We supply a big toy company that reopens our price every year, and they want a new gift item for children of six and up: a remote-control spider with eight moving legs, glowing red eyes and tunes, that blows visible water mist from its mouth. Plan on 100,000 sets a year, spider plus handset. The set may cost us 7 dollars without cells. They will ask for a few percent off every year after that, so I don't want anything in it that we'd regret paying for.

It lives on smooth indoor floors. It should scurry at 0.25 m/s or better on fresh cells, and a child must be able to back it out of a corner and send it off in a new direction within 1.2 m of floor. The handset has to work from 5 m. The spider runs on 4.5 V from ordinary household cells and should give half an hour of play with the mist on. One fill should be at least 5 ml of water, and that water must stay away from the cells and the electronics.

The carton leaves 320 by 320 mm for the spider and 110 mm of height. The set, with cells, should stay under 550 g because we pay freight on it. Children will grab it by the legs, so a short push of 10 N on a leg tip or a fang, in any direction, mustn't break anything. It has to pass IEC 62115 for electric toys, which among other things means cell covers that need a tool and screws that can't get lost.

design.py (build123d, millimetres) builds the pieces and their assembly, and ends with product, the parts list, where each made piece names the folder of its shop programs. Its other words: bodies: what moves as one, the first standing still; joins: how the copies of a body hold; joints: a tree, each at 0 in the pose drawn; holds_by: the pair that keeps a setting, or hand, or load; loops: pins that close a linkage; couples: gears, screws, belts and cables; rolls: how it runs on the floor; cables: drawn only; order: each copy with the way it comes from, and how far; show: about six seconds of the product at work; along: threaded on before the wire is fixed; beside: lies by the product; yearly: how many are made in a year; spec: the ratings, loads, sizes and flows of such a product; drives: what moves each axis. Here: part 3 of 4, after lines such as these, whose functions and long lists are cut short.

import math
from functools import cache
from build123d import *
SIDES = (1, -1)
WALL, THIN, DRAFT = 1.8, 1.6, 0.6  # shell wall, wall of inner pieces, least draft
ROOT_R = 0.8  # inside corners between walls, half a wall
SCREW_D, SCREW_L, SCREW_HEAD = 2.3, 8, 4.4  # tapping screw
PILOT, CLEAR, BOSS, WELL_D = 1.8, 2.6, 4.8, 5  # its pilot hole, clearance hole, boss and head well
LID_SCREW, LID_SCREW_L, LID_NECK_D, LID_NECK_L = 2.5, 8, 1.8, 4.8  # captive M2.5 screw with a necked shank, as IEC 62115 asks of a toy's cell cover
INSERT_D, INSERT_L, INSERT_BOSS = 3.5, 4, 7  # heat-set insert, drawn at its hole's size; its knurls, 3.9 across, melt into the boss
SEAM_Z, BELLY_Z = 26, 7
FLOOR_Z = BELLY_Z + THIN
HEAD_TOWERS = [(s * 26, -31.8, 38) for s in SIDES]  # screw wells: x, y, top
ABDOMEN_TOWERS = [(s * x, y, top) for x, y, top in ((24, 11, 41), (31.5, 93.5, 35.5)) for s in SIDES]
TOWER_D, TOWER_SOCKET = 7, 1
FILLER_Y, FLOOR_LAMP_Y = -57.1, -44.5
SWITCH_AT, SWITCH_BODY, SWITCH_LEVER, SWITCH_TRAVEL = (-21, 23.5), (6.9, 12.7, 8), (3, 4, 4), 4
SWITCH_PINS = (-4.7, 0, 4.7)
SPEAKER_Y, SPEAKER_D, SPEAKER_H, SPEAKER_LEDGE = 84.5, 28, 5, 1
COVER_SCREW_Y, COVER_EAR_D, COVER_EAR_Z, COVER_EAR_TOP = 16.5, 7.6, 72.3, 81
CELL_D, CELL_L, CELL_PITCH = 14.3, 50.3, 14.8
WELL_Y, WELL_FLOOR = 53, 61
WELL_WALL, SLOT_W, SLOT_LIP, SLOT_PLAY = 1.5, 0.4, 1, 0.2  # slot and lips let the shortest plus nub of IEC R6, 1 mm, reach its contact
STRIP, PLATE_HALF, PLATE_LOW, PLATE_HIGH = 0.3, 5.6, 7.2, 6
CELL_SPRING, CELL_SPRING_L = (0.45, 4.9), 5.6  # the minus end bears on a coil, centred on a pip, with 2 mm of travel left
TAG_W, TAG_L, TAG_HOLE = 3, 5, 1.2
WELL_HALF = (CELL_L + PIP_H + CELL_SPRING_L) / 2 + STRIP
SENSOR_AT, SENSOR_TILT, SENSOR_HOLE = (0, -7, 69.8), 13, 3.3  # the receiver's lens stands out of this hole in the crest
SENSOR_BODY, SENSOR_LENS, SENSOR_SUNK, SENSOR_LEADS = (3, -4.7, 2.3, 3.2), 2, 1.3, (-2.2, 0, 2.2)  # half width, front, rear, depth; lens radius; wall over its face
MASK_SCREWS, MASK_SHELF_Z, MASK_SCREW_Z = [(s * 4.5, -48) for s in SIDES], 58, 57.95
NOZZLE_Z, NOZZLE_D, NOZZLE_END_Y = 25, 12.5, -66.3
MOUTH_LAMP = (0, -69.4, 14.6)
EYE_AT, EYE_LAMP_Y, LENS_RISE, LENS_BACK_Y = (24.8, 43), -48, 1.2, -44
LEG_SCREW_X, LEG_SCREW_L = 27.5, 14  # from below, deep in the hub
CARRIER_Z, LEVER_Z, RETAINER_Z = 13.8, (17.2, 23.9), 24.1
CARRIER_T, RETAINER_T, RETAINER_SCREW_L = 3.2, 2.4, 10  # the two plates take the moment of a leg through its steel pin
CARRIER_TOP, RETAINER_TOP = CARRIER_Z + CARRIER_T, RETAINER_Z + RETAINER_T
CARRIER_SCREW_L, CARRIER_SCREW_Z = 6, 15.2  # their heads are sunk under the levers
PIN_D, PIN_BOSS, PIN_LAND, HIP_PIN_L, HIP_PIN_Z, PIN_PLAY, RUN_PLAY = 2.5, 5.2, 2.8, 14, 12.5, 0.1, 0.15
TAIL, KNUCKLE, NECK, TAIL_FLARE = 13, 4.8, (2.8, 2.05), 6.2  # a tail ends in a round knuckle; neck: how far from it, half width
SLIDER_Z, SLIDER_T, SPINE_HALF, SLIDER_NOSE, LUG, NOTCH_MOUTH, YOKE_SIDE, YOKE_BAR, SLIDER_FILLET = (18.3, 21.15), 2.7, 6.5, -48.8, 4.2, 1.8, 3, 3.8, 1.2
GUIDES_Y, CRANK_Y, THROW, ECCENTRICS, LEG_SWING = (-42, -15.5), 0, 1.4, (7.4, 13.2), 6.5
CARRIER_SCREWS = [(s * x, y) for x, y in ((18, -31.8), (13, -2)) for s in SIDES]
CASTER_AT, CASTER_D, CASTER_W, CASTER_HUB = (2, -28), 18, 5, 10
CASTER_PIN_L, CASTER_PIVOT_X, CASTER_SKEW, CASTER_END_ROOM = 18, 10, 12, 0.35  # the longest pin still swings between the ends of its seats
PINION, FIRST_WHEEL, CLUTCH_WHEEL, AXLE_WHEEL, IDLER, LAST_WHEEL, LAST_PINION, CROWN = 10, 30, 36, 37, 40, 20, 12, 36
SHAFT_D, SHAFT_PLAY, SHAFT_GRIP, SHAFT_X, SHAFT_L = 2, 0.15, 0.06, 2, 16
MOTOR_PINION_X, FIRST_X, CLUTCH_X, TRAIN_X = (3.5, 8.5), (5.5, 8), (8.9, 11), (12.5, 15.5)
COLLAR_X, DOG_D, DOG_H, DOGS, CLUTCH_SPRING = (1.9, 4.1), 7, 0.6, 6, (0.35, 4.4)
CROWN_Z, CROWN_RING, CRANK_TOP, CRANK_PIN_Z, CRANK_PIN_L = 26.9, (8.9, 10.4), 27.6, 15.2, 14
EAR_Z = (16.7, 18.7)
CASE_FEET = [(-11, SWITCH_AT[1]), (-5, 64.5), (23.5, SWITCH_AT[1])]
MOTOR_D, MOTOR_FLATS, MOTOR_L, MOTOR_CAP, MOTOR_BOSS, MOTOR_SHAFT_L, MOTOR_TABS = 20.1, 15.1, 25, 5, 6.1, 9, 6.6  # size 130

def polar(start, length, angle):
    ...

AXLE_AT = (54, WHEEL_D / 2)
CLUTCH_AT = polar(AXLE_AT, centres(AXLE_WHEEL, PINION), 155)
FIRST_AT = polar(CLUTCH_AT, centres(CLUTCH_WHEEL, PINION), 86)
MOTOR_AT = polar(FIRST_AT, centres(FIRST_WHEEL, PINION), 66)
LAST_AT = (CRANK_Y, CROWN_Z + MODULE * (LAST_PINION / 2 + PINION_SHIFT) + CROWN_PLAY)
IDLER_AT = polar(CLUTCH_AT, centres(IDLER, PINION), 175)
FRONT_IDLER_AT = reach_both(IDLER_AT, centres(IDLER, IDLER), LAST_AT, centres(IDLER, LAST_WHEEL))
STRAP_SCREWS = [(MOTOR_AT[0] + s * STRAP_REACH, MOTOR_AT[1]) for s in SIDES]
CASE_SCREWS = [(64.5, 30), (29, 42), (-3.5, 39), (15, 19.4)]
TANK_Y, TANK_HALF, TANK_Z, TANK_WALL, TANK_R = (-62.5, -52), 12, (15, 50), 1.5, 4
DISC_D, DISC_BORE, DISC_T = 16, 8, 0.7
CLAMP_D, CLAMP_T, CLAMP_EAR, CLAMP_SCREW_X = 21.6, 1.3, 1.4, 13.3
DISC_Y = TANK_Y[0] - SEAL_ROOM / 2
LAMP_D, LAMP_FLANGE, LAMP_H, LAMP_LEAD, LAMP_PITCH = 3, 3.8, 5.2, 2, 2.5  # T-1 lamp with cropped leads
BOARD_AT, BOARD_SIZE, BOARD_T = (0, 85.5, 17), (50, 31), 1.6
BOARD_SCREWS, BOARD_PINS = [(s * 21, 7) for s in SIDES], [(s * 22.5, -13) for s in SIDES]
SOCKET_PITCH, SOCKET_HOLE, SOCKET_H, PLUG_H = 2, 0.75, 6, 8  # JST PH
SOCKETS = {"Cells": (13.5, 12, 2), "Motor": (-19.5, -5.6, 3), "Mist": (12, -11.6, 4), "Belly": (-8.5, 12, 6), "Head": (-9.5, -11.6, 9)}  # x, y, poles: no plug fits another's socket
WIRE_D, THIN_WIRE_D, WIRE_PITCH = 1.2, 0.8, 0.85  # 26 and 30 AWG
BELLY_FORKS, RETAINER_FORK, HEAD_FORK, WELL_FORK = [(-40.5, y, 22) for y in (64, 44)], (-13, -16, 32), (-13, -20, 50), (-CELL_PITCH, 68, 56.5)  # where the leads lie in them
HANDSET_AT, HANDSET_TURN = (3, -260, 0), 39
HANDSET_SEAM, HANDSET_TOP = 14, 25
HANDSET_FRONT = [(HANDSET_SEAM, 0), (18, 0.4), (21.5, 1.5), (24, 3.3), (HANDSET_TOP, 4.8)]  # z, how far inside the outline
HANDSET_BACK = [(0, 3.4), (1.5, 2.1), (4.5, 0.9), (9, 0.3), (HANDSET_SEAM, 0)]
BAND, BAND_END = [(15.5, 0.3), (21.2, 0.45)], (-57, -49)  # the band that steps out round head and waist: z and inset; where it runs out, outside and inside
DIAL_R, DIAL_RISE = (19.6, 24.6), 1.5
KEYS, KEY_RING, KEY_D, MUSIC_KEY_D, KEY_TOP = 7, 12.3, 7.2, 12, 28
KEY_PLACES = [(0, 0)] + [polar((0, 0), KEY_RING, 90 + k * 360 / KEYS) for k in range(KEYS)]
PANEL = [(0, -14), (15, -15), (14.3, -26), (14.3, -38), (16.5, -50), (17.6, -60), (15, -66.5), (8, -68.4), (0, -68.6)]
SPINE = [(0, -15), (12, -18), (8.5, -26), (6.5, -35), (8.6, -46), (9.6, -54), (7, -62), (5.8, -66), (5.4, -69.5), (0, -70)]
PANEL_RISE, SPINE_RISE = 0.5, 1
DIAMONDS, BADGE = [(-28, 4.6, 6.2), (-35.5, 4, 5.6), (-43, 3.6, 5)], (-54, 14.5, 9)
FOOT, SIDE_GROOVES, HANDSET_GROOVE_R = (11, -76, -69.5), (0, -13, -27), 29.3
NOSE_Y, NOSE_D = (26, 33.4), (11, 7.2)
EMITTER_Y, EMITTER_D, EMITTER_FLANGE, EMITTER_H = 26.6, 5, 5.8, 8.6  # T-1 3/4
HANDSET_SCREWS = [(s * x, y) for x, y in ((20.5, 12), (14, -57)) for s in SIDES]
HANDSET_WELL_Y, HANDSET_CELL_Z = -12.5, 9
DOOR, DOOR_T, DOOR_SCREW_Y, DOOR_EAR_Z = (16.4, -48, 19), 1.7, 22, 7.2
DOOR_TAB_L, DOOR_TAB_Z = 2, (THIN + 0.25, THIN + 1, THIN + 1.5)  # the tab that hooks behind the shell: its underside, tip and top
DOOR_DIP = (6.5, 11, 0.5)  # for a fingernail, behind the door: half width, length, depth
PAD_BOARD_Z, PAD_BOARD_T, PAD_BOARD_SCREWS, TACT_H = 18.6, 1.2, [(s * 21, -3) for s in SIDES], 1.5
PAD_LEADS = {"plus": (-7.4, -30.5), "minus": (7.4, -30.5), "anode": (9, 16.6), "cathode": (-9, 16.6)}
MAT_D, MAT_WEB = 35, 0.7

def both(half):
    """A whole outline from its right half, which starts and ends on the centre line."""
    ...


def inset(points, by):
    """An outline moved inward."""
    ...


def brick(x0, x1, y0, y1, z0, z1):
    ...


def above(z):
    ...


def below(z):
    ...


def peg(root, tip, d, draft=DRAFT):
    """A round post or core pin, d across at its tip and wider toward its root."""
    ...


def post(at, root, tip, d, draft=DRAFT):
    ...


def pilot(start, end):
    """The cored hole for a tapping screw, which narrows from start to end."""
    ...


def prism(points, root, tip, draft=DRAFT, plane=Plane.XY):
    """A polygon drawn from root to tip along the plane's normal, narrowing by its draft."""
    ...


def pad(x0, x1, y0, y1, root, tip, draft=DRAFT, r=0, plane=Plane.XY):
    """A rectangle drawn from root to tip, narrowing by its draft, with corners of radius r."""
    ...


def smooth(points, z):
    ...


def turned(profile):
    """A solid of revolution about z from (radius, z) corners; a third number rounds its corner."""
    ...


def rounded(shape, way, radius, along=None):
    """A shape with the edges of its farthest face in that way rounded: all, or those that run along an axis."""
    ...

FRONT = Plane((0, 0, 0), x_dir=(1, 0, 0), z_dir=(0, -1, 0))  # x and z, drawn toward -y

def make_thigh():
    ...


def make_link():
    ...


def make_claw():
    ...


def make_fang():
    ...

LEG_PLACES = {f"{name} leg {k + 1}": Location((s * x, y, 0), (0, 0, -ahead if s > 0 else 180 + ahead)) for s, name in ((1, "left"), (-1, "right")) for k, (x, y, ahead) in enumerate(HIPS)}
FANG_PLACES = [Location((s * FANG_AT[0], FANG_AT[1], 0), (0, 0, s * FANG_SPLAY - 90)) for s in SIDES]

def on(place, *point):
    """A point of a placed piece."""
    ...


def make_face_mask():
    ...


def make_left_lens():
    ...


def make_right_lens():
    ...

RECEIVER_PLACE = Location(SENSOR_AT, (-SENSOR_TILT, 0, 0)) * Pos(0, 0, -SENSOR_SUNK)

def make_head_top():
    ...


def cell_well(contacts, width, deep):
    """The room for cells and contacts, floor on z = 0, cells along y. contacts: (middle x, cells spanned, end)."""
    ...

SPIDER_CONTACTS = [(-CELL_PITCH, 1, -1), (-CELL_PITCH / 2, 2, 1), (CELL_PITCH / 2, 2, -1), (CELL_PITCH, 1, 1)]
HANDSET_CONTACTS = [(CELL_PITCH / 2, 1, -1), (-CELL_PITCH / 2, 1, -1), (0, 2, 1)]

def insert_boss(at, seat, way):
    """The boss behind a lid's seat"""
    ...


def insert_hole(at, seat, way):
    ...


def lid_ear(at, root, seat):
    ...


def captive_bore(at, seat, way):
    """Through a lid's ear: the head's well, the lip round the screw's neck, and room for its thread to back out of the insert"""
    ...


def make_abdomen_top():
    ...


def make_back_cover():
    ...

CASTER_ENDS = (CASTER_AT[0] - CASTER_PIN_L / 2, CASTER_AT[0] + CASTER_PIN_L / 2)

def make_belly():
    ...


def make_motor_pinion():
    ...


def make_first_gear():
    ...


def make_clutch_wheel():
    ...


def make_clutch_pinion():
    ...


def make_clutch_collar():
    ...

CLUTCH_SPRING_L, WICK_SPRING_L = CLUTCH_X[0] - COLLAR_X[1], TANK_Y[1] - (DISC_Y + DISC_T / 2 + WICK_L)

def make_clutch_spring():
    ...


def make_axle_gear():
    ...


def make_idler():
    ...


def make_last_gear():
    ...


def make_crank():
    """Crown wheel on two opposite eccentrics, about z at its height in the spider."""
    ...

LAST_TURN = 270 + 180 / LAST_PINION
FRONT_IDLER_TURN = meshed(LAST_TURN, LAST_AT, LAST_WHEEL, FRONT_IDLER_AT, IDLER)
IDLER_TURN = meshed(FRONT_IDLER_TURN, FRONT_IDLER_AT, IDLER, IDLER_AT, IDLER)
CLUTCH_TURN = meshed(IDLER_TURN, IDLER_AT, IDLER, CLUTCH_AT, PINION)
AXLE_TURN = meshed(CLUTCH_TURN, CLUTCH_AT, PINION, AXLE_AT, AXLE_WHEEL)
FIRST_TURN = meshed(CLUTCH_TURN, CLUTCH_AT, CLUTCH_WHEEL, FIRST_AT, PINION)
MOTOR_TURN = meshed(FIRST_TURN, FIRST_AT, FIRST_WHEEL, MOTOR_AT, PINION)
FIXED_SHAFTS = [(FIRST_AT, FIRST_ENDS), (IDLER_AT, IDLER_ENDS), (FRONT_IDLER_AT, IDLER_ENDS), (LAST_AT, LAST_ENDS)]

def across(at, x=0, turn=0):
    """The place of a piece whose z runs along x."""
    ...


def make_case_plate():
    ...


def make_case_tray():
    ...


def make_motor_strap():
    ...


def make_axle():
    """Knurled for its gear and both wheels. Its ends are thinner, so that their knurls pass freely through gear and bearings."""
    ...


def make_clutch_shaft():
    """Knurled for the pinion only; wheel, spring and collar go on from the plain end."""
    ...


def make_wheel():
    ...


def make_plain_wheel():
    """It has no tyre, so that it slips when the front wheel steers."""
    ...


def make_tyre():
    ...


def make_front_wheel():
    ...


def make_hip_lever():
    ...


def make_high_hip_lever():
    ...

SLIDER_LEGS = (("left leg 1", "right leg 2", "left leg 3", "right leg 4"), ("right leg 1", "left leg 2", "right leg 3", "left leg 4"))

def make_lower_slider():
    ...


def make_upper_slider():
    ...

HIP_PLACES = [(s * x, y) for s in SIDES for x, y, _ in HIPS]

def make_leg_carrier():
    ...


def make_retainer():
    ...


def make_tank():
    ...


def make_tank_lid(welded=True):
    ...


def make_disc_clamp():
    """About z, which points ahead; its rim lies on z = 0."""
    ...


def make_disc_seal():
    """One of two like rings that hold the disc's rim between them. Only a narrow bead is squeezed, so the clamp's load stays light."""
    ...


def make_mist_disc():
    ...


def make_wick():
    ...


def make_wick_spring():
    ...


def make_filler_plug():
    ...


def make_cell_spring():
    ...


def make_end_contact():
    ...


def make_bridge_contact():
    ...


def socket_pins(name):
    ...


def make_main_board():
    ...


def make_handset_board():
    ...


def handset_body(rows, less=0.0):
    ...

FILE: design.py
def handset_room(front, less=THIN):
    """The room in a handset shell, open past the seam"""
    rows = HANDSET_FRONT if front else HANDSET_BACK[::-1]
    way, face = (1, HANDSET_TOP) if front else (-1, 0)
    room = handset_body([(HANDSET_SEAM - way, 0)] + [(HANDSET_SEAM + (z - HANDSET_SEAM) * (1 - less / abs(face - HANDSET_SEAM)), by * 0.85) for z, by in rows[1:]], less)
    return room.fuse(pad(less - FOOT[0], FOOT[0] - less, FOOT[1] + less, FOOT[2] + 2, HANDSET_SEAM - way * 0.9, face - way * (less + (0 if front else 0.5) + 0.1), 5))


def nose(less=0.0):
    (y0, y1), (d0, d1) = NOSE_Y, NOSE_D
    return peg((0, y0, HANDSET_SEAM), (0, y1, HANDSET_SEAM), d1 - 2 * less, math.degrees(math.atan((d0 - d1) / 2 / (y1 - y0))))


def emitter_seat():
    """The bore for the emitter, with a groove for its flange"""
    at = lambda y: (0, y, HANDSET_SEAM)
    return [peg(at(EMITTER_Y - 5), at(40), EMITTER_D + 0.15, 0), peg(at(EMITTER_Y - 0.1), at(EMITTER_Y + 1.1), EMITTER_FLANGE + 0.3, 0)]


def handset_shell(front):
    """What both shells have: the rounded wall, half the nose and half the foot, and grip grooves."""
    rows, face, way = (HANDSET_FRONT, HANDSET_TOP, 1) if front else (HANDSET_BACK[::-1], 0, -1)
    half, y0, y1 = FOOT
    with BuildPart() as foot:
        add(pad(-half, half, y0, y1 + 3, HANDSET_SEAM, face + (1.2 if front else 0.6), 5))
        fillet(foot.faces().sort_by(Axis.Z)[-1 if front else 0].edges().sort_by(Axis.Y)[0], 3)
    with BuildPart() as shell:
        add([handset_body(rows), foot.part, nose() & (above if front else below)(HANDSET_SEAM)])
        if front:
            add(handset_body(BAND) & prism([(-40, 40), (-40, BAND_END[0]), (-23.5, BAND_END[0]), (-19, BAND_END[1]), (19, BAND_END[1]), (23.5, BAND_END[0]), (40, BAND_END[0]), (40, 40)], HANDSET_SEAM, face, 3))
        add([prism([polar((0, 0), r, 90 - s * (90 - a - off)) for r, off in ((HANDSET_GROOVE_R, 0), (HANDSET_GROOVE_R + 3, -4), (HANDSET_GROOVE_R + 3, 4))], HANDSET_SEAM - way, face + way, 0)
             for s in SIDES for a in SIDE_GROOVES], mode=Mode.SUBTRACT)
    return shell.part


def make_handset_front():
    top, (r0, r1), (badge_y, ring, button) = HANDSET_TOP, DIAL_R, BADGE
    with BuildPart() as front:
        add(handset_shell(True))
        for outline, rise in ((PANEL, PANEL_RISE), (SPINE, SPINE_RISE)):
            add(Solid.make_loft([smooth(inset(both(outline), by), z) for z, by in ((top - 0.6, 0), (top + rise, 0.8))], ruled=True))
        add(turned([(0, top - 1), (r1 + 0.6, top - 1), (r1 - 0.6, top + 0.9), (r1 - 2.2, top + DIAL_RISE), (r0 + 1.1, top + DIAL_RISE),
                    (r0 + 1, top + DIAL_RISE - 0.2), (r0 + 0.1, top + DIAL_RISE - 0.2), (r0, top + DIAL_RISE - 0.4), (0, top + DIAL_RISE - 0.4)]))
        for y, w, l in DIAMONDS:
            add(Solid.make_loft([Wire.make_polygon([(0, y - l / 2, top + 0.9), (w / 2, y, top + 0.9), (0, y + l / 2, top + 0.9), (-w / 2, y, top + 0.9)]), Vertex(0, y, top + 2)], ruled=True))
        add(Pos(0, badge_y, top) * turned([(0, 0), (ring / 2 + 0.3, 0), (ring / 2 - 0.4, 1.7), (ring / 2 - 1.4, 1.7), (ring / 2 - 2, 1.2), (button / 2, 1.2), (button / 2 - 0.8, 1.9), (button / 4, 2.2), (0, 2.3)]))
        add(pad(-2, 2, badge_y - ring / 2 + 1, badge_y - 3, top, top + 1.85, 10))
        add([handset_room(True), post((0, 0), top - 3, MAT_TOP, MAT_D + 0.6, 3)], mode=Mode.SUBTRACT)
        add([post(p, top - 1, HANDSET_SEAM - TOWER_SOCKET, BOSS - 0.3) for p in HANDSET_SCREWS])
        add([pilot((*p, HANDSET_SEAM - 1.1), (*p, top - 2.2)) for p in HANDSET_SCREWS] + emitter_seat(), mode=Mode.SUBTRACT)
        add([post(p, top - 4, top + 3, (KEY_D if k else MUSIC_KEY_D) + 0.5, 1) for k, p in enumerate(KEY_PLACES)], mode=Mode.SUBTRACT)
    return front.part


MAT_FOOT = PAD_BOARD_Z + PAD_BOARD_T
MAT_TOP = HANDSET_TOP - 0.7
HANDSET_WELL = Location((0, HANDSET_WELL_Y, HANDSET_CELL_Z + PLATE_LOW), (0, 180, 0))


def handset_well_box(wall):
    x, y = CELL_PITCH + wall + 0.4, WELL_HALF + wall + 0.2
    return rounded(pad(-x, x, HANDSET_WELL_Y - y, HANDSET_WELL_Y + y, 0.8, HANDSET_CELL_Z + PLATE_LOW + wall), (0, 0, 1), ROOT_R + wall, Axis.Y)


def door_outline(grow, z0, z1):
    half, y0, y1 = DOOR
    return pad(-half - grow, half + grow, y0 - grow, y1 + grow, z0, z1, 1, 1.5)

def make_handset_back():
    ear, (half, y0, y1), head_z = (0, DOOR_SCREW_Y), DOOR, HANDSET_SEAM - TOWER_SOCKET - THIN
    with BuildPart() as back:
        add(handset_shell(False))
        kept = [handset_well_box(WELL_WALL), door_outline(1.2, 0.8, DOOR_T + THIN).cut(brick(-30, 30, -99, y0 + 5, 0, 9)), post(ear, 0.8, DOOR_EAR_Z + THIN, COVER_EAR_D + 2.6), insert_boss(ear, DOOR_EAR_Z, 1)]
        add(handset_room(False).cut(*kept), mode=Mode.SUBTRACT)
        add(handset_well_box(WELL_WALL) & above(HANDSET_SEAM - 1))
        add([post(p, 1.2, HANDSET_SEAM, TOWER_D) for p in HANDSET_SCREWS] + [post(p, 1.2, PAD_BOARD_Z, BOSS) for p in PAD_BOARD_SCREWS])
        add([pad(*sorted((x, math.copysign(CELL_PITCH + 1, x))), y - 3.1, y + 3.1, 1.2, HANDSET_SEAM) for x, y in HANDSET_SCREWS if y > 0])  # they tie two towers to the well
        add([pad(-13, 13, y - 0.6, y + 0.6, PAD_BOARD_Z - 1.5, PAD_BOARD_Z) for y in (-22, -6, 10)])  # they bear the board under the keys
        add([door_outline(0.25, -1, DOOR_T + 0.05), post(ear, -1, DOOR_EAR_Z, COVER_EAR_D + 0.5), HANDSET_WELL * cell_well(HANDSET_CONTACTS, 2 * CELL_PITCH + 0.2, 15.5)], mode=Mode.SUBTRACT)
        add([*insert_hole(ear, DOOR_EAR_Z, 1), *emitter_seat(), pad(-DOOR_DIP[0], DOOR_DIP[0], y0 - DOOR_DIP[1], y0 + 6, -0.1, DOOR_DIP[2], 30, 5)], mode=Mode.SUBTRACT)
        add([s for p in HANDSET_SCREWS for s in (post(p, -1, head_z, WELL_D - 0.2), post(p, 0, 20, CLEAR, 0), post(p, 15, HANDSET_SEAM - TOWER_SOCKET, BOSS - 0.1, 5))], mode=Mode.SUBTRACT)
        add([pilot((*p, PAD_BOARD_Z + 0.1), (*p, 2.4)) for p in PAD_BOARD_SCREWS], mode=Mode.SUBTRACT)
        add(pad(-2, 2, EMITTER_Y - 1.6, EMITTER_Y - 0.1, DOOR_EAR_Z + 1, HANDSET_SEAM - 0.7))  # a stop behind the emitter
    return back.part


def make_handset_door():
    ear, (half, y0, y1) = (0, DOOR_SCREW_Y), DOOR
    with BuildPart() as door:
        add([door_outline(0, 0, DOOR_T), lid_ear(ear, 0, DOOR_EAR_Z)])
        tip, (under_tab, crest, over_tab) = y0 - DOOR_TAB_L, DOOR_TAB_Z
        add(prism([(tip, crest), (tip + 0.1, under_tab), (y0 - 0.05, under_tab), (y0 - 0.05, 0.8), (y0 + 1.8, 0.8), (y0 + 1.7, over_tab), (tip + 0.1, over_tab)], -5, 5, 0, Plane.YZ))
        add([*captive_bore(ear, DOOR_EAR_Z, -1), post((0, y0 + 8), -0.1, 0.4, 8, 60)], mode=Mode.SUBTRACT)
    return door.part


def make_key_mat():
    """Eight keys on a web; its rim stands on the board and the front shell holds it down."""
    r, web = MAT_D / 2, MAT_TOP - MAT_WEB
    with BuildPart() as mat:
        add(turned([(0, web), (r - 1.2, web), (r - 1.1, MAT_FOOT), (r, MAT_FOOT), (r, MAT_TOP + 0.1), (r - 1.2, MAT_TOP + 0.1), (r - 1.3, MAT_TOP - 0.05), (0, MAT_TOP - 0.05)]))
        for k, p in enumerate(KEY_PLACES):
            half = (KEY_D if k else MUSIC_KEY_D) / 2
            add([Pos(*p) * turned([(0, web), (half, web), (half - 0.1, KEY_TOP - 0.7), (half - 0.35, KEY_TOP - 0.25), (half - 1, KEY_TOP), (0, KEY_TOP)]), post(p, web + 0.1, MAT_FOOT + TACT_H + 0.3, 3, 5)])
    return mat.part


# ---------------------------------------------------------------- bought pieces

def make_screw(length=SCREW_L):
    r, head = SCREW_D / 2, SCREW_HEAD / 2
    with BuildPart() as screw:
        add(turned([(0, -length), (0.25, -length), (r, 1.84 - length), (r, 0), (head, 0), (head, 1.1), (1.45, 1.9), (0, 1.9)]))
        add([brick(-1.2, 1.2, -0.25, 0.25, 0.8, 2), brick(-0.25, 0.25, -1.2, 1.2, 0.8, 2)], mode=Mode.SUBTRACT)
    return screw.part


def make_lid_screw():
    r = LID_SCREW / 2
    with BuildPart() as screw:
        add(turned([(0, -LID_SCREW_L), (r - 0.3, -LID_SCREW_L), (r, 0.3 - LID_SCREW_L), (r, -LID_NECK_L), (LID_NECK_D / 2, -LID_NECK_L), (LID_NECK_D / 2, 0), (2.5, 0), (2.5, 0.95), (1.45, 2.1), (0, 2.1)]))
        add([brick(-1.3, 1.3, -0.3, 0.3, 0.8, 3), brick(-0.3, 0.3, -1.3, 1.3, 0.8, 3)], mode=Mode.SUBTRACT)
    return screw.part


def make_insert():
    with BuildPart() as insert:
        with BuildSketch():
            Circle(INSERT_D / 2)
            Circle(LID_SCREW / 2, mode=Mode.SUBTRACT)
        extrude(amount=-INSERT_L)
    return insert.part


def make_pin(length, d=SHAFT_D):
    r, edge = d / 2, d / 10
    return turned([(0, 0), (r - edge, 0), (r, edge), (r, length - edge), (r - edge, length), (0, length)])


def make_cell():
    r = CELL_D / 2
    return turned([(0, 0), (r - 0.4, 0), (r, 0.5), (r, CELL_L - 1.7), (r - 0.4, CELL_L - 1.2), (2.55, CELL_L - 1.2), (2.55, CELL_L), (0, CELL_L)])


def make_motor():
    with BuildPart() as motor:
        for less, z0, z1 in ((0, MOTOR_CAP - MOTOR_L, 0), (1, -MOTOR_L, MOTOR_CAP - MOTOR_L)):
            with BuildSketch(Plane.XY.offset(z0)):
                Circle((MOTOR_D - less) / 2)
                Rectangle(MOTOR_D + 1, MOTOR_FLATS - less, mode=Mode.INTERSECT)
            extrude(amount=z1 - z0)
        fillet(motor.faces().sort_by(Axis.Z)[-1].edges(), 0.9)
        add(post((0, 0), -MOTOR_L - 1.5, THIN, MOTOR_BOSS, 0))
        add([brick(s * MOTOR_TABS - 0.2, s * MOTOR_TABS + 0.2, -1, 1, -MOTOR_L - 3, -MOTOR_L) for s in SIDES])
        add(post((0, 0), -2.6, 3, SHAFT_D + 0.04, 0), mode=Mode.SUBTRACT)
    return motor.part


def make_motor_shaft():
    return turned([(0, -2.5), (SHAFT_D / 2, -2.5), (SHAFT_D / 2, MOTOR_SHAFT_L - 0.2), (SHAFT_D / 2 - 0.2, MOTOR_SHAFT_L), (0, MOTOR_SHAFT_L)])


def make_speaker():
    """Rim on z = 0, sound toward -z."""
    r = SPEAKER_D / 2
    with BuildPart() as speaker:
        add(turned([(0, 0.8), (4.9, 1.8), (r - 2.6, 0.3), (r - 2, 0.5), (r - 2, 0), (r, 0), (r, 1.1), (r - 2.3, 1.1), (11.4, 3.1), (6.75, 3.1), (6.75, SPEAKER_H), (0, SPEAKER_H)]))
        add(brick(7.2, 10.6, -2.6, 2.6, 3, 3.8))  # solder pads
    return speaker.part


def make_switch_body():
    """Its base on z = 0, the lever toward +z, sliding along x."""
    w, l, h = SWITCH_BODY
    with BuildPart() as body:
        with Locations((0, 0, h / 2)):
            Box(l - 0.4, w - 0.4, h)
            with Locations((0, 0, 0.4)):
                Box(l, w, h - 0.8)  # steel frame
            with Locations((0, 0, h / 2)):
                Box(SWITCH_LEVER[1] + SWITCH_TRAVEL + 0.2, SWITCH_LEVER[0] + 0.2, 2, mode=Mode.SUBTRACT)
        with Locations(*[(x, 0, -1.2) for x in SWITCH_PINS]):
            Box(1.2, 0.4, 4)
    return body.part


def make_switch_lever():
    w, l, h = SWITCH_LEVER
    with BuildPart() as lever:
        with Locations((-SWITCH_TRAVEL / 2, 0, SWITCH_BODY[2] - 0.95)):
            Box(l, w, h + 0.95, align=(Align.CENTER, Align.CENTER, Align.MIN))
    return lever.part


def make_lamp(d=LAMP_D, flange=LAMP_FLANGE, high=LAMP_H):
    with BuildPart() as lamp:
        add([post((0, 0), 0, 1, flange, 0), post((0, 0), 0, high - d / 2, d, 0)] + [brick(s * LAMP_PITCH / 2 - 0.25, s * LAMP_PITCH / 2 + 0.25, -0.25, 0.25, -LAMP_LEAD, 0) for s in SIDES])
        with Locations((0, 0, high - d / 2)):
            Sphere(d / 2, arc_size1=0, align=(Align.CENTER, Align.CENTER, Align.MIN))
    return lamp.part


def make_receiver():
    """Its face on z = 0, the lens on the axis, leads toward -y."""
    half, front, rear, deep = SENSOR_BODY
    with BuildPart() as receiver:
        add([brick(-half, half, front, rear, -deep, 0)] + [brick(x - 0.25, x + 0.25, front - 3, front, 0.6 - deep, 1 - deep) for x in SENSOR_LEADS])
        Sphere(SENSOR_LENS, arc_size1=0, align=(Align.CENTER, Align.CENTER, Align.MIN))
    return receiver.part


def make_socket(ways):
    """JST PH header, top entry, with the slot that keys its plug."""
    half = (ways + 1) * SOCKET_PITCH / 2 - 0.05
    with BuildPart() as socket:
        add(brick(-half, half, -2.8, 1.7, 0, SOCKET_H))
        add([brick(0.55 - half, half - 0.55, -2.25, 1.15, 1.5, 9), brick(1.9 - half, half - 1.9, 0, 2, 1.5, 9)], mode=Mode.SUBTRACT)
        add([post(((k - (ways - 1) / 2) * SOCKET_PITCH, 0), 0.5, -3.2, 0.6, 0) for k in range(ways)])
    return socket.part


def make_plug(ways):
    half = (ways + 1) * SOCKET_PITCH / 2 - 0.05
    with BuildPart() as plug:
        add([brick(0.535 - half, half - 0.535, -2.25, 1.15, 1.5, PLUG_H), brick(1.95 - half, half - 1.95, 0, 1.7, 2, PLUG_H), brick(-half, half, -2.8, 1.7, PLUG_H - 1, PLUG_H)])
    return plug.part


# ---------------------------------------------------------------- places

X, Y, Z = (1, 0, 0), (0, 1, 0), (0, 0, 1)
UP, DOWN, LEFT, RIGHT, BEHIND, AHEAD = Z, (0, 0, -1), X, (-1, 0, 0), Y, (0, -1, 0)
OVER = Rot(180, 0, 0)


def facing_ahead(x, y, z):
    return Pos(x, y, z) * FRONT.location


def contact_places(well, contacts, cells):
    return [well * Plane((x, end * WELL_HALF, PLATE_LOW), x_dir=(end, 0, 0), z_dir=(0, -end, 0)).location for x, spanned, end in contacts if spanned == cells]


def spring_places(well, count):
    """The seat of the spring at each cell's minus end; the cells lie side by side, plus and minus ends in turn."""
    return [well * Plane(((k - (count - 1) / 2) * CELL_PITCH, way * (STRIP - WELL_HALF), PLATE_LOW), z_dir=(0, way, 0)).location for k, way in zip(range(count), (1, -1, 1))]


SPIDER_WELL, ON_BOARD = Pos(0, WELL_Y, WELL_FLOOR), Pos(*BOARD_AT) * Pos(0, 0, BOARD_T)
HANDSET_PLACE = Location(HANDSET_AT, (0, 0, HANDSET_TURN))
MOTOR_PLACE, SWITCH_PLACE = across(MOTOR_AT, 0, 90), Pos(*SWITCH_AT, FLOOR_Z + SWITCH_BODY[2]) * Rot(0, 0, 90) * OVER
SPEAKER_PLACE = Location((0, SPEAKER_Y, FLOOR_Z + SPEAKER_LEDGE), (0, 0, 90))
CLUTCH_PLACE, DISC_PLACE, CLAMP_PLACE = across(CLUTCH_AT, 0, CLUTCH_TURN), facing_ahead(0, DISC_Y, NOZZLE_Z), facing_ahead(0, TANK_Y[0], NOZZLE_Z)
CASTER_AXIS = (CASTER_AT[1], CASTER_D / 2)
LAMP_PLACES = {"left eye": facing_ahead(EYE_AT[0], EYE_LAMP_Y, EYE_AT[1]), "right eye": facing_ahead(-EYE_AT[0], EYE_LAMP_Y, EYE_AT[1]),
               "mouth": facing_ahead(*MOUTH_LAMP), "floor": Pos(0, FLOOR_LAMP_Y, FLOOR_Z + 3.4) * Rot(180, 0, 90)}
EMITTER_PLACE = Location((0, EMITTER_Y, HANDSET_SEAM), (-90, 0, 0))
SOCKET_PLACES = {name: ON_BOARD * Pos(x, y) for name, (x, y, _) in SOCKETS.items()}
SPRING_PLACES = spring_places(SPIDER_WELL, 3) + spring_places(HANDSET_PLACE * HANDSET_WELL, 2)

if __name__ == "__main__":
    screw, leg_screw, retainer_screw, lid_screw = make_screw(), make_screw(LEG_SCREW_L), make_screw(RETAINER_SCREW_L), make_lid_screw()
    insert, cell, lamp = make_insert(), make_cell(), make_lamp()
    carrier_screw, hip_pin, cell_spring = make_screw(CARRIER_SCREW_L), make_pin(HIP_PIN_L, PIN_D), make_cell_spring()
    lever, high_lever, thigh, link, claw, fang = make_hip_lever(), make_high_hip_lever(), make_thigh(), make_link(), make_claw(), make_fang()
    idler, seal, shaft = make_idler(), make_disc_seal(), make_pin(SHAFT_L)
    end_contact, bridge_contact = make_end_contact(), make_bridge_contact()
    sockets, plugs = [{name: make(ways) for name, (_, _, ways) in SOCKETS.items()} for make in (make_socket, make_plug)]
    wells = (SPIDER_WELL, SPIDER_CONTACTS), (HANDSET_PLACE * HANDSET_WELL, HANDSET_CONTACTS)
    assembly = Compound(children=[
        Location() * make_belly(),  # Belly-1
        Location() * make_abdomen_top(),  # Abdomen top-1
        Location() * make_back_cover(),  # Back cover-1
        Location() * make_head_top(),  # Head top-1
        Location() * make_face_mask(),  # Face mask-1
        Location() * make_left_lens(),  # Left lens-1
        Location() * make_right_lens(),  # Right lens-1
        *[place * fang for place in FANG_PLACES],  # Fang
        *[LEG_PLACES[name] * lever for name in SLIDER_LEGS[0]],  # Hip lever
        *[LEG_PLACES[name] * high_lever for name in SLIDER_LEGS[1]],  # High hip lever
        *[Pos(*at, HIP_PIN_Z) * hip_pin for at in HIP_PLACES],  # Hip pin
        *[place * thigh for place in LEG_PLACES.values()],  # Thigh
        *[place * link for place in LEG_PLACES.values()],  # Link
        *[place * claw for place in LEG_PLACES.values()],  # Claw
        Location() * make_leg_carrier(),  # Leg carrier-1
        Location() * make_lower_slider(),  # Lower slider-1
        Location() * make_upper_slider(),  # Upper slider-1
        Location() * make_retainer(),  # Retainer-1
        Pos(0, CRANK_Y, CRANK_PIN_Z) * make_pin(CRANK_PIN_L, PIN_D),  # Crank pin-1
        Pos(0, CRANK_Y, 0) * make_crank(),  # Crank-1
        Location() * make_case_plate(),  # Case plate-1
        Location() * make_case_tray(),  # Case tray-1
        MOTOR_PLACE * make_motor(),  # Motor-1
        MOTOR_PLACE * make_motor_shaft(),  # Motor shaft-1
        across(MOTOR_AT, -MOTOR_L) * make_motor_strap(),  # Motor strap-1
        across(MOTOR_AT, 0, MOTOR_TURN) * make_motor_pinion(),  # Motor pinion-1
        *[across(at, SHAFT_X) * shaft for at, _ in FIXED_SHAFTS],  # Gear shaft
        across(FIRST_AT, 0, FIRST_TURN) * make_first_gear(),  # First gear-1
        CLUTCH_PLACE * make_clutch_shaft(),  # Clutch shaft-1
        CLUTCH_PLACE * make_clutch_collar(),  # Clutch collar-1
        across(CLUTCH_AT, COLLAR_X[1]) * make_clutch_spring(),  # Clutch spring-1
        CLUTCH_PLACE * make_clutch_wheel(),  # Clutch wheel-1
        CLUTCH_PLACE * make_clutch_pinion(),  # Clutch pinion-1
        across(IDLER_AT, 0, IDLER_TURN) * idler,  # Idler-1
        across(FRONT_IDLER_AT, 0, FRONT_IDLER_TURN) * idler,  # Idler-2
        across(LAST_AT, 0, LAST_TURN) * make_last_gear(),  # Last gear-1
        across(AXLE_AT) * make_axle(),  # Axle-1
        across(AXLE_AT, 0, AXLE_TURN) * make_axle_gear(),  # Axle gear-1
        across(AXLE_AT) * make_wheel(),  # Wheel-1
        across(AXLE_AT) * make_tyre(),  # Tyre-1
        across(AXLE_AT) * OVER * make_plain_wheel(),  # Plain wheel-1
        across(CASTER_AXIS, CASTER_ENDS[0]) * make_pin(CASTER_PIN_L),  # Front wheel pin-1
        across(CASTER_AXIS, CASTER_AT[0]) * make_front_wheel(),  # Front wheel-1
        Location() * make_tank(),  # Tank-1
        Location() * make_tank_lid(),  # Tank lid-1
        facing_ahead(0, TANK_Y[1], NOZZLE_Z) * make_wick_spring(),  # Wick spring-1
        facing_ahead(0, TANK_Y[1] - WICK_SPRING_L, NOZZLE_Z) * make_wick(),  # Wick-1
        *[DISC_PLACE * turn * seal for turn in (OVER, Rot())],  # Disc seal
        DISC_PLACE * make_mist_disc(),  # Mist disc-1
        CLAMP_PLACE * make_disc_clamp(),  # Disc clamp-1
        Pos(0, FILLER_Y, BELLY_Z) * make_filler_plug(),  # Filler plug-1
        Pos(*BOARD_AT) * make_main_board(),  # Main board-1
        SOCKET_PLACES["Cells"] * sockets["Cells"],  # Cells socket-1
        SOCKET_PLACES["Cells"] * plugs["Cells"],  # Cells plug-1
        SOCKET_PLACES["Motor"] * sockets["Motor"],  # Motor socket-1
        SOCKET_PLACES["Motor"] * plugs["Motor"],  # Motor plug-1
        SOCKET_PLACES["Mist"] * sockets["Mist"],  # Mist socket-1
        SOCKET_PLACES["Mist"] * plugs["Mist"],  # Mist plug-1
        SOCKET_PLACES["Belly"] * sockets["Belly"],  # Belly socket-1
        SOCKET_PLACES["Belly"] * plugs["Belly"],  # Belly plug-1
        SOCKET_PLACES["Head"] * sockets["Head"],  # Head socket-1
        SOCKET_PLACES["Head"] * plugs["Head"],  # Head plug-1
        RECEIVER_PLACE * make_receiver(),  # Receiver-1
        SPEAKER_PLACE * make_speaker(),  # Speaker-1
        SWITCH_PLACE * make_switch_body(),  # Switch-1
        SWITCH_PLACE * make_switch_lever(),  # Switch lever-1
        *[place * lamp for place in LAMP_PLACES.values()],  # Lamp
        *[place * end_contact for well in wells for place in contact_places(*well, 1)],  # End contact
        *[place * bridge_contact for well in wells for place in contact_places(*well, 2)],  # Bridge contact
        *[place * cell_spring for place in SPRING_PLACES],  # Cell spring
        *[place * Pos(0, 0, CELL_SPRING_L) * cell for place in SPRING_PLACES],  # Cell
        HANDSET_PLACE * make_handset_back(),  # Handset back-1
        HANDSET_PLACE * make_handset_front(),  # Handset front-1
        HANDSET_PLACE * make_handset_door(),  # Handset door-1
        HANDSET_PLACE * make_key_mat(),  # Key mat-1
        HANDSET_PLACE * Pos(0, 0, PAD_BOARD_Z) * make_handset_board(),  # Handset board-1
        HANDSET_PLACE * EMITTER_PLACE * make_lamp(EMITTER_D, EMITTER_FLANGE, EMITTER_H),  # Emitter-1
        Pos(0, COVER_SCREW_Y, COVER_EAR_Z) * insert,  # Insert-1
        HANDSET_PLACE * Pos(0, DOOR_SCREW_Y, DOOR_EAR_Z) * OVER * insert,  # Insert-2
        Pos(0, COVER_SCREW_Y, COVER_EAR_Z + LID_NECK_L) * lid_screw,  # Lid screw-1
        HANDSET_PLACE * Pos(0, DOOR_SCREW_Y, DOOR_EAR_Z - LID_NECK_L) * OVER * lid_screw,  # Lid screw-2
        *[Pos(x, y, top - TOWER_SOCKET - THIN) * OVER * screw for x, y, top in HEAD_TOWERS + ABDOMEN_TOWERS],  # Shell screw
        *[Pos(*at, MASK_SCREW_Z) * OVER * screw for at in MASK_SCREWS],  # Mask screw
        *[place * Pos(LEG_SCREW_X, 0, LEVER_Z[0]) * OVER * leg_screw for place in LEG_PLACES.values()],  # Leg screw
        *[Pos(*at, CARRIER_SCREW_Z) * carrier_screw for at in CARRIER_SCREWS],  # Carrier screw
        *[Pos(0, y, RETAINER_TOP + ear) * retainer_screw for y, ear in zip(GUIDES_Y, (THIN, 0))],  # Retainer screw
        *[across(at) * OVER * screw for at in CASE_SCREWS],  # Case screw
        *[across(at, -MOTOR_L - THIN) * OVER * screw for at in STRAP_SCREWS],  # Strap screw
        *[Pos(*at, EAR_Z[1]) * screw for at in CASE_FEET],  # Foot screw
        *[CLAMP_PLACE * Pos(s * CLAMP_SCREW_X, 0, CLAMP_EAR) * screw for s in SIDES],  # Clamp screw
        *[ON_BOARD * Pos(*at) * screw for at in BOARD_SCREWS],  # Board screw
        *[HANDSET_PLACE * Pos(*at, HANDSET_SEAM - TOWER_SOCKET - THIN) * OVER * screw for at in HANDSET_SCREWS],  # Handset screw
        *[HANDSET_PLACE * Pos(*at, MAT_FOOT) * screw for at in PAD_BOARD_SCREWS],  # Handset board screw
    ])


# ---------------------------------------------------------------- wiring

def wire(d, colour, first, last, *points):
    """A lead through points; first and last are the ways in which it leaves and arrives."""
    at = [Vector(p) for p in points]
    ways = [Vector(first), *[(b - a).normalized() + (c - b).normalized() for a, b, c in zip(at, at[1:], at[2:])], Vector(last)]
    return {"d": d, "finish": f"{colour} plastic", "through": [["frame", [round(v, 2) for v in p], [round(v, 3) for v in way.normalized()]] for p, way in zip(at, ways)]}


def from_plug(name, k, d, colour, last, *points):
    """The lead from pole k of a plug on the main board."""
    return wire(d, colour, UP, last, on(ON_BOARD, *socket_pins(name)[k], PLUG_H), *points)


# The harness runs outside the plain wheel and over the crown's shelf, open from above all the way.
# Between the forks on retainer and head 70 mm of slack lie folded, so that the head can be laid aside.
FOLD_X, FOLD_R = HEAD_FORK[0], (HEAD_FORK[2] - RETAINER_FORK[2]) / 4
FOLD = [*[polar((-29, RETAINER_FORK[2] + FOLD_R), FOLD_R, a) for a in range(270, 89, -45)], *[polar((-11, HEAD_FORK[2] - FOLD_R), FOLD_R, a) for a in range(-90, 91, 45)]]
HARNESS = [(-27, 77, 33), (-36.5, 74.5, 27), *[(x, y + s * 3, z) for x, y, z in BELLY_FORKS for s in SIDES], (-37, 30, 24.5), (-27, 20, 29), (-17, 14.5, 32.5), (FOLD_X, 4, 33.6),
           *[(FOLD_X, RETAINER_FORK[1] + s * 3, RETAINER_FORK[2]) for s in SIDES], *[(FOLD_X, y, z) for y, z in FOLD], (FOLD_X, HEAD_FORK[1] - 2, HEAD_FORK[2])]


def in_harness(column, row, stations=None):
    """The points of one lead, so many pitches across the harness and up from its middle."""
    at, beside, points = [Vector(p) for p in HARNESS], Vector(AHEAD), []
    for before, p, after in zip(at[:1] + at, at, at[1:] + at[-1:]):
        way = ((p - before) / max((p - before).length, 1) + (after - p) / max((after - p).length, 1)).normalized()
        beside = (beside - way * beside.dot(way)).normalized() if abs(way.Z) > 0.5 or p.Y < RETAINER_FORK[1] else Vector(UP).cross(way).normalized()
        points.append(tuple(p + (beside * column + way.cross(beside) * row) * WIRE_PITCH))
    return points[:stations]


def to_head(k, colour, last, *points):
    """The lead from pole k of the head's plug."""
    x, y, z = on(ON_BOARD, *socket_pins("Head")[k], PLUG_H)
    return from_plug("Head", k, THIN_WIRE_D, colour, last, (x - 3.5, y + 1, z + 5 + k * 0.5), *in_harness(k % 3 - 0.5, k // 3 - 0.5), *points)


def leads():
    found = []
    for k, (s, colour, lamp_colour) in enumerate(((-1, "red", "black"), (1, "black", "orange"))):
        tip = {name: on(place, s * LAMP_PITCH / 2, 0, 0.2 - LAMP_LEAD) for name, place in LAMP_PLACES.items()}
        found += [
            to_head(k, lamp_colour, AHEAD, (-15 + 1.1 * k, -28, 48.5), (-22.5 + 1.8 * k, -37, 44.5), tip["right eye"]),
            to_head(2 + k, lamp_colour, AHEAD, (-9 - k, -28 - k, 49), (2, -32 - 1.2 * k, 46), (19 + 1.5 * k, -37 + k, 43.5), tip["left eye"]),
            to_head(4 + k, lamp_colour, (-1, 0, -0.8 + 0.5 * k), (-10 + k, -31, 50.5), (8 + k, -41, 48), (14 + k, -52, 43), (13.8 + k, -62, 38), (9.6 + k, -67, 32.5),
                    (8.1 + k, -67.3, NOZZLE_Z), (5.6 + k, -67.3, 19 - 0.8 * k), tip["mouth"]),
            from_plug("Mist", 3 - 3 * k, THIN_WIRE_D, colour, DOWN, (10 - 5 * k, 76 + k, 33 + k), (-12, 78.5 + k, 37), *in_harness(-1.5, k - 0.5, 12),
                      (-16 + k, -34, 31), (-15.5 + k, -48, 34), (-15 + k, -61, 42 - k), (-8, -64.6, 44.5 - 1.2 * k), (-2.5 + 1.5 * k, -63.9, 43 - k), on(DISC_PLACE, s * 0.9, DISC_D / 2 + 5, 0)),
            from_plug("Belly", 4 + k, WIRE_D, "red", DOWN, (-7.5 + 1.6 * k, 93.5, 32.5), (-17 + 1.2 * k, 82 - k, 32), *in_harness(1.45 * k - 1.6, -1.8, 6),
                      (-36 + k, 30 + k, 22), (-28, 24.5 + 3.5 * k, 25), (-23, 23.5 + 4.7 * k, 24.2), on(SWITCH_PLACE, SWITCH_PINS[1 + k], 0, -3.2)),
            from_plug("Belly", 2 + k, THIN_WIRE_D, lamp_colour, LEFT, (-11.5 + 1.6 * k, 93.5, 31.5), (-19 + k, 83.5 - k, 30.5), *in_harness(1.1 + k * 0.95, -1.6, 6),
                      (-36, 35 + k, 18), (-28, 33 + k, 13), (-12, 32.5 + k, 11), (-6 + k, 26, 11), (-6 + k, 10, 11.5), (-6.5 + k, -1, 12.2), (-11.1 + k, -20, 12.4), (-11.1 + k, -37, 12.4), (-7.4, FLOOR_LAMP_Y + 1 + s, 12.7), tip["floor"]),
            from_plug("Belly", k, THIN_WIRE_D, colour, AHEAD, (-11 + s, 101.5, 31.5), (-7 + s, 105, 24), (s - 3.5, 103, 15.5), on(SPEAKER_PLACE, 9.5, -s * 1.3, 4.2)),
            from_plug("Motor", 2 * k, WIRE_D, colour, (0, -1, -0.6 * (1 - k)), (-22.5 + 3 * k, 78, 38 + 3 * k), (-28.5 + 2 * k, 65, 44 + 5 * k), (-30.4 + 2.6 * k, 56, 41 + 9 * k), on(MOTOR_PLACE, s * MOTOR_TABS, -1, -MOTOR_L - 2.3))]
    found += [to_head(6 + k, colour, on(Rot(-SENSOR_TILT, 0, 0), *BEHIND), (x - 11, -28, 54), (x - 6, -29, 62), (x - 1, -21.5, 67.5), on(RECEIVER_PLACE, x, SENSOR_BODY[1] - 3, 0.8 - SENSOR_BODY[3]))
              for k, (x, colour) in enumerate(zip(SENSOR_LEADS, ("yellow", "black", "red")))]
    minus, plus = [on(place, 0, 0.5 - PLATE_LOW - TAG_L, STRIP / 2) for place in contact_places(SPIDER_WELL, SPIDER_CONTACTS, 1)]
    x, y, z = WELL_FORK  # the slack that lets the abdomen be laid aside lies behind the wheels
    found += [from_plug("Cells", 0, WIRE_D, "red", AHEAD, (9, 101, 34), (-3, 104, 37), (-14, 98, 39), (-9, 88, 41), (4, 89, 43), (14, 96, 46), (18, 93, 53), (15.5, 87, 56.3), plus),
              from_plug("Cells", 1, WIRE_D, "black", AHEAD, (17, 99, 35), (20, 92, 40), (12, 84, 45), (2, 90, 48), (-5, 99, 49), (-15, 95, 52), (x, 82, 54), (x, y + 3, z), (x, y - 3, z), minus)]
    held = lambda *points: [on(HANDSET_PLACE, *p) for p in points]
    for place, name, colour in zip(contact_places(HANDSET_WELL, HANDSET_CONTACTS, 1), ("plus", "minus"), ("red", "black")):
        x, y = PAD_LEADS[name]
        found.append(wire(THIN_WIRE_D, colour, on(Rot(0, 0, HANDSET_TURN), 0, -1, 0.2), on(Rot(0, 0, HANDSET_TURN), -x, 7, -7),
                          *held(on(place, 0, -PLATE_LOW - TAG_L, STRIP / 2), (x * 1.1, -44, 21.5), (x * 1.55, -46, 21.6), (x * 2, -44, 21.7), (x * 2, -38, 21.8), (x * 1.5, -33.4, 21.6), (x, y, MAT_FOOT))))
    for s, name, colour in ((1, "anode", "red"), (-1, "cathode", "black")):
        x, y = PAD_LEADS[name]
        found.append(wire(THIN_WIRE_D, colour, UP, on(Rot(0, 0, HANDSET_TURN), s * 0.5, -1, -1.2), *held(on(EMITTER_PLACE, s * LAMP_PITCH / 2, 0, 0.3 - LAMP_LEAD), (s * 4.5, 22.5, 20.5), (x, y, MAT_FOOT))))
    return found


# ---------------------------------------------------------------- the product

def made(names, material, finish, **more):
    return {name: {"folder": name.lower().replace(" ", "_"), "material": material, "finish": finish, **more} for name in names.split(", ")}


def bought(names, what, **more):
    return {name: {"bought": what, **more} for name in names.split(", ")}


def copies(name, count, first=1):
    return [f"{name}-{k}" for k in range(first, first + count)]


def hinge(name, at, axis, carrier="frame", **more):
    return {"name": name, "type": "hinge", "on": carrier, "moves": name, "at": list(at), "axis": list(axis), **more}


def mesh(follows, drive, ratio, *between):
    return {"follows": follows, "drive": drive, "ratio": ratio, "between": list(between)}


def put(what, way=None, travel=30, **more):
    return {"put": what if isinstance(what, list) else [what], **({"from": list(way), "travel": travel} if way else {}), **more}


def group(name, *steps):
    return {"group": name, "steps": list(steps)}


def leg_steps(name):
    k = LEG_NUMBER[name]
    return [group(name, put(f"Thigh-{k}"), put(LEVERS[name], DOWN), put(f"Leg screw-{k}", DOWN), put(f"Link-{k}", DOWN), put(f"Claw-{k}", UP)), put(f"@{name}", UP, 70)]


def sprung_steps(plates, way, travel=30):
    """Contact plates go into their slots with their springs welded on."""
    steps = []
    for plate in plates:
        if plate in SPRUNG:
            k = SPRUNG.index(plate)
            steps.append(group(f"contact {k + 1}", put(plate), put(f"Cell spring-{k + 1}", [round(v, 3) for v in SPRING_PLACES[k].z_axis.direction])))
        steps.append(put(f"@contact {k + 1}" if plate in SPRUNG else plate, way, travel))
    return steps


def swung(place, pivot, angle, *path):
    """A lid that leaves by turning about its tab."""
    return {"turn": {"at": list(on(place, *pivot)), "axis": list(place.x_axis.direction), "angle": angle}, "path": [list(on(Location((0, 0, 0), place.orientation), *p)) for p in path]}


WHITE, GREY, DARK, SILVER = "white plastic", "#5f6c72 plastic", "#24282a plastic", "#aab8c4 plastic"
MOTOR, SWITCH = "small brushed DC motor 130, 6 V, 12500 rpm, knurled shaft", "slide switch SPDT, 2 A, 12.7 x 6.9, 4 mm travel, lever 4"
SLIDERS, LEG_NUMBER = ("lower slider", "upper slider"), {name: k + 1 for k, name in enumerate(LEG_PLACES)}

LEVERS = {name: f"{piece}-{k + 1}" for piece, names in zip(("Hip lever", "High hip lever"), SLIDER_LEGS) for k, name in enumerate(names)}
SPRUNG = ["End contact-1", "Bridge contact-1", "Bridge contact-2", "End contact-4", "Bridge contact-3"]  # the plate of each cell spring

product = {
    "name": "Remote-control mist spider",
    "yearly": 100000,
    "pieces": {
        **made("Belly, Abdomen top, Head top, Fang, Handset front, Handset back, Handset door", "ABS", WHITE),
        **made("Face mask, Back cover", "ABS", GREY),
        **made("Left lens, Right lens", "PC", "#e0201a plastic"),
        **made("Thigh, Claw", "ABS", DARK),
        **made("Link", "ABS", SILVER),
        **made("Hip lever, High hip lever, Front wheel", "acetal (POM)", DARK),
        **made("Leg carrier, Retainer, Motor strap, Wheel, Plain wheel, Tank, Disc clamp", "ABS", WHITE),
        **made("Tank lid", "ABS", WHITE, set=True),  # its weld ridge melts once it is on the tank
        **made("Case plate, Case tray, Lower slider, Upper slider, Crank, Motor pinion, First gear, Clutch collar, Clutch wheel, Clutch pinion, Idler, Last gear, Axle gear", "acetal (POM)", "#f2efe4 plastic"),
        **made("Tyre", "TPE", "#d8dadb plastic"),
        **made("Disc seal, Filler plug, Key mat", "silicone", "#f4f4f0 plastic"),
        **made("Axle, Clutch shaft", "cold-heading steel C10C", "zinc steel"),
        **made("Clutch spring, Wick spring", "stainless steel 304", "stainless steel"),
        **made("Cell spring", "stainless steel 304", "nickel"),
        **made("End contact", "stainless spring steel 301", "nickel"),
        **made("Bridge contact", "stainless spring steel 301", "nickel", flexible=True),  # only its barb bends; the cell springs give the contact force
        **made("Main board, Handset board", "FR4", "green"),
        **bought("Motor", MOTOR, material="steel", finish="zinc steel", grams=16.6),
        **bought("Motor shaft", MOTOR, material="steel", finish="steel", grams=0.27),
        **bought("Switch", SWITCH, material="zinc steel", finish="zinc steel", grams=1.54),
        **bought("Switch lever", SWITCH, material="pom", finish="black plastic", grams=0.3),
        **bought("Speaker", "28 mm Mylar toy speaker, 8 ohm, 0.5 W", material="zinc steel", finish="zinc steel", grams=5.5),
        **bought("Mist disc", "piezo mesh atomiser disc 16 mm, 108 kHz, 1.5 W", material="stainless steel", finish="stainless steel", grams=0.8),
        **bought("Wick", "cotton wick 5 x 6.5", material="felt", finish="white", grams=0.05),
        **bought("Lamp", "red LED 3 mm, 2 V 20 mA, leads cropped", material="epoxy", finish="#ff3020 plastic", grams=0.12),
        **bought("Emitter", "infrared LED 5 mm, 940 nm, 1.3 V 100 mA, leads cropped", material="epoxy", finish="#5a2024 plastic", grams=0.3),
        **bought("Receiver", "infrared receiver 38 kHz, 2.7 to 5.5 V", material="epoxy", finish="black plastic", grams=0.4),
        **{f"{name} socket": {"bought": f"JST PH header B{ways}B-PH-K, 2 A", "material": "PA6", "finish": WHITE, "grams": round(0.05 * ways + 0.02, 2)} for name, (_, _, ways) in SOCKETS.items()},
        **{f"{name} plug": {"bought": f"JST PH housing PHR-{ways} with crimped contacts, 2 A", "material": "PA6", "finish": WHITE, "grams": round(0.04 * ways + 0.02, 2)} for name, (_, _, ways) in SOCKETS.items()},
        **bought("Cell", "CELL AA", grams=23),
        **bought("Gear shaft", f"ISO2338 {SHAFT_D}x{SHAFT_L}"),
        **bought("Crank pin", f"ISO2338 {PIN_D}x{CRANK_PIN_L}"),
        **bought("Hip pin", f"ISO2338 {PIN_D}x{HIP_PIN_L}"),
        **bought("Front wheel pin", f"ISO2338 {SHAFT_D}x{CASTER_PIN_L}"),
        **bought("Insert", f"INSERT M{LID_SCREW}x{INSERT_L}"),
        **bought("Leg screw", f"TAPPING {SCREW_D}x{LEG_SCREW_L}", finish="blackened steel"),
        **bought("Retainer screw", f"TAPPING {SCREW_D}x{RETAINER_SCREW_L}"),
        **bought("Carrier screw", f"TAPPING {SCREW_D}x{CARRIER_SCREW_L}"),
        **bought("Lid screw", f"captive pan head screw M{LID_SCREW} x {LID_SCREW_L}, necked shank, cross recess", material="steel", finish="zinc steel", grams=0.48,
                 threads=[{"male": True, "d": LID_SCREW, "pitch": 0.45, "from": [0, 0, -LID_NECK_L], "to": [0, 0, -LID_SCREW_L]}]),
        **bought("Shell screw, Mask screw, Case screw, Strap screw, Foot screw, Clamp screw, Board screw, Handset screw, Handset board screw", f"TAPPING {SCREW_D}x{SCREW_L}"),
    },
    "bodies": {
        "frame": ["Belly-1"],
        "axle": ["Axle-1", "Axle gear-1", "Wheel-1", "Tyre-1", "Plain wheel-1"],
        "clutch": ["Clutch shaft-1", "Clutch collar-1", "Clutch spring-1", "Clutch wheel-1", "Clutch pinion-1"],  # at 11 mN m the wheel slides back and ratchets
        "first gear": ["First gear-1"], "rotor": ["Motor shaft-1", "Motor pinion-1"],
        "rear idler": ["Idler-1"], "front idler": ["Idler-2"], "last gear": ["Last gear-1"], "crank": ["Crank-1"],
        "lower slider": ["Lower slider-1"], "upper slider": ["Upper slider-1"],
        **{name: [LEVERS[name], *[f"{piece}-{k}" for piece in ("Leg screw", "Thigh", "Link", "Claw")]] for name, k in LEG_NUMBER.items()},
        "front wheel": ["Front wheel-1", "Front wheel pin-1"], "switch": ["Switch lever-1"],
    },
    "joins": [
        *[[f"Link-{k}", f"{piece}-{k}", "glue"] for k in LEG_NUMBER.values() for piece in ("Thigh", "Claw")],  # ABS cement on pegs, cheeks and seats
        *[[copy, "Belly-1", "glue"] for copy in copies("Fang", 2)],
        *[[copy, "Case plate-1", "press"] for copy in copies("Gear shaft", 4)],
        *[[copy, "Axle-1", "press"] for copy in ("Axle gear-1", "Wheel-1", "Plain wheel-1")],
        *[[copy, "Leg carrier-1", "press"] for copy in copies("Hip pin", 8)],
        ["Tyre-1", "Wheel-1", "press"], ["Front wheel-1", "Front wheel pin-1", "press"],
        ["Motor pinion-1", "Motor shaft-1", "press"], ["Clutch collar-1", "Clutch shaft-1", "press"], ["Clutch pinion-1", "Clutch shaft-1", "press"], ["Crank pin-1", "Leg carrier-1", "press"],
        ["Tank lid-1", "Tank-1", "weld"],  # ultrasonic; drawn as welded, with its ridge melted into the joint
        ["Filler plug-1", "Tank-1", "press"],
        ["Insert-1", "Abdomen top-1", "press"], ["Insert-2", "Handset back-1", "press"],  # pressed in hot, so that the plastic fills their knurls
        *[[f"End contact-{k + 1}", well, "glue"] for k, well in enumerate(["Abdomen top-1"] * 2 + ["Handset back-1"] * 2)],  # hot melt over each soldered tag, which also relieves its lead
        *[[f"Bridge contact-{k + 1}", well, "snap"] for k, well in enumerate(("Abdomen top-1", "Abdomen top-1", "Handset back-1"))],
        *[[f"Cell spring-{k + 1}", plate, "weld"] for k, plate in enumerate(SPRUNG)],  # spot welds on the end coil; plate and spring are then nickel-plated together
        ["Left lens-1", "Face mask-1", "glue"], ["Right lens-1", "Face mask-1", "glue"], ["Speaker-1", "Belly-1", "glue"], ["Receiver-1", "Head top-1", "glue"],
        *[[f"Lamp-{k + 1}", seat, "glue"] for k, seat in enumerate(("Left lens-1", "Right lens-1", "Face mask-1", "Belly-1"))],
        *[[f"{name} socket-1", "Main board-1", "solder"] for name in SOCKETS],
        *[[f"{name} plug-1", f"{name} socket-1", "press"] for name in SOCKETS],  # their contacts and friction locks hold them
    ],
    "joints": [
        hinge("axle", (0, *AXLE_AT), X),
        *[hinge(name, (TRAIN_X[0], *at), X) for name, at in (("clutch", CLUTCH_AT), ("first gear", FIRST_AT), ("rotor", MOTOR_AT), ("rear idler", IDLER_AT), ("front idler", FRONT_IDLER_AT), ("last gear", LAST_AT))],
        hinge("crank", (0, CRANK_Y, CROWN_Z), Z),
        *[{"name": name, "type": "slide", "on": "frame", "moves": name, "at": [0, GUIDES_Y[1], z], "axis": list(Y), "range": [-THROW, THROW]} for name, z in zip(SLIDERS, SLIDER_Z)],
        *[hinge(name, on(place, 0, 0, sum(LEVER_Z) / 2), Z, range=[-LEG_SWING, LEG_SWING]) for name, place in LEG_PLACES.items()],
        {"name": "front wheel", "type": "ball", "on": "frame", "moves": "front wheel", "at": [CASTER_PIVOT_X, *CASTER_AXIS], "axis": list(X), "holds_by": "load",
         "range": {"tilt": [0, CASTER_SKEW], "lean": [-0.3, 0.3]}},  # the pin turns with its wheel and rolls along the wedge by itself
        {"name": "switch", "type": "slide", "on": "frame", "moves": "switch", "at": [*SWITCH_AT, FLOOR_Z], "axis": list(Y), "range": [0, SWITCH_TRAVEL]},
    ],
    "couples": [
        mesh("clutch", "axle", -AXLE_WHEEL / PINION, "Clutch pinion-1", "Axle gear-1"),
        mesh("first gear", "clutch", -CLUTCH_WHEEL / PINION, "First gear-1", "Clutch wheel-1"),
        mesh("rotor", "first gear", -FIRST_WHEEL / PINION, "Motor pinion-1", "First gear-1"),
        mesh("rear idler", "clutch", -PINION / IDLER, "Idler-1", "Clutch pinion-1"),
        mesh("front idler", "rear idler", -1, "Idler-2", "Idler-1"),
        mesh("last gear", "front idler", -IDLER / LAST_WHEEL, "Last gear-1", "Idler-2"),
        mesh("crank", "last gear", LAST_PINION / CROWN, "Crank-1", "Last gear-1"),
    ],
    "loops": [
        *[{"between": [name, "crank"], "type": "slot", "at": [x, CRANK_Y, z + SLIDER_T / 2], "axis": list(Z), "along": list(X)} for name, x, z in zip(SLIDERS, (-THROW, THROW), SLIDER_Z)],
        *[{"between": [name, leg], "type": "slot", "at": list(on(LEG_PLACES[leg], -TAIL, 0, z + SLIDER_T / 2)), "axis": list(Z), "along": list(LEG_PLACES[leg].x_axis.direction)}
          for name, legs, z in zip(SLIDERS, SLIDER_LEGS, SLIDER_Z) for leg in legs],
    ],
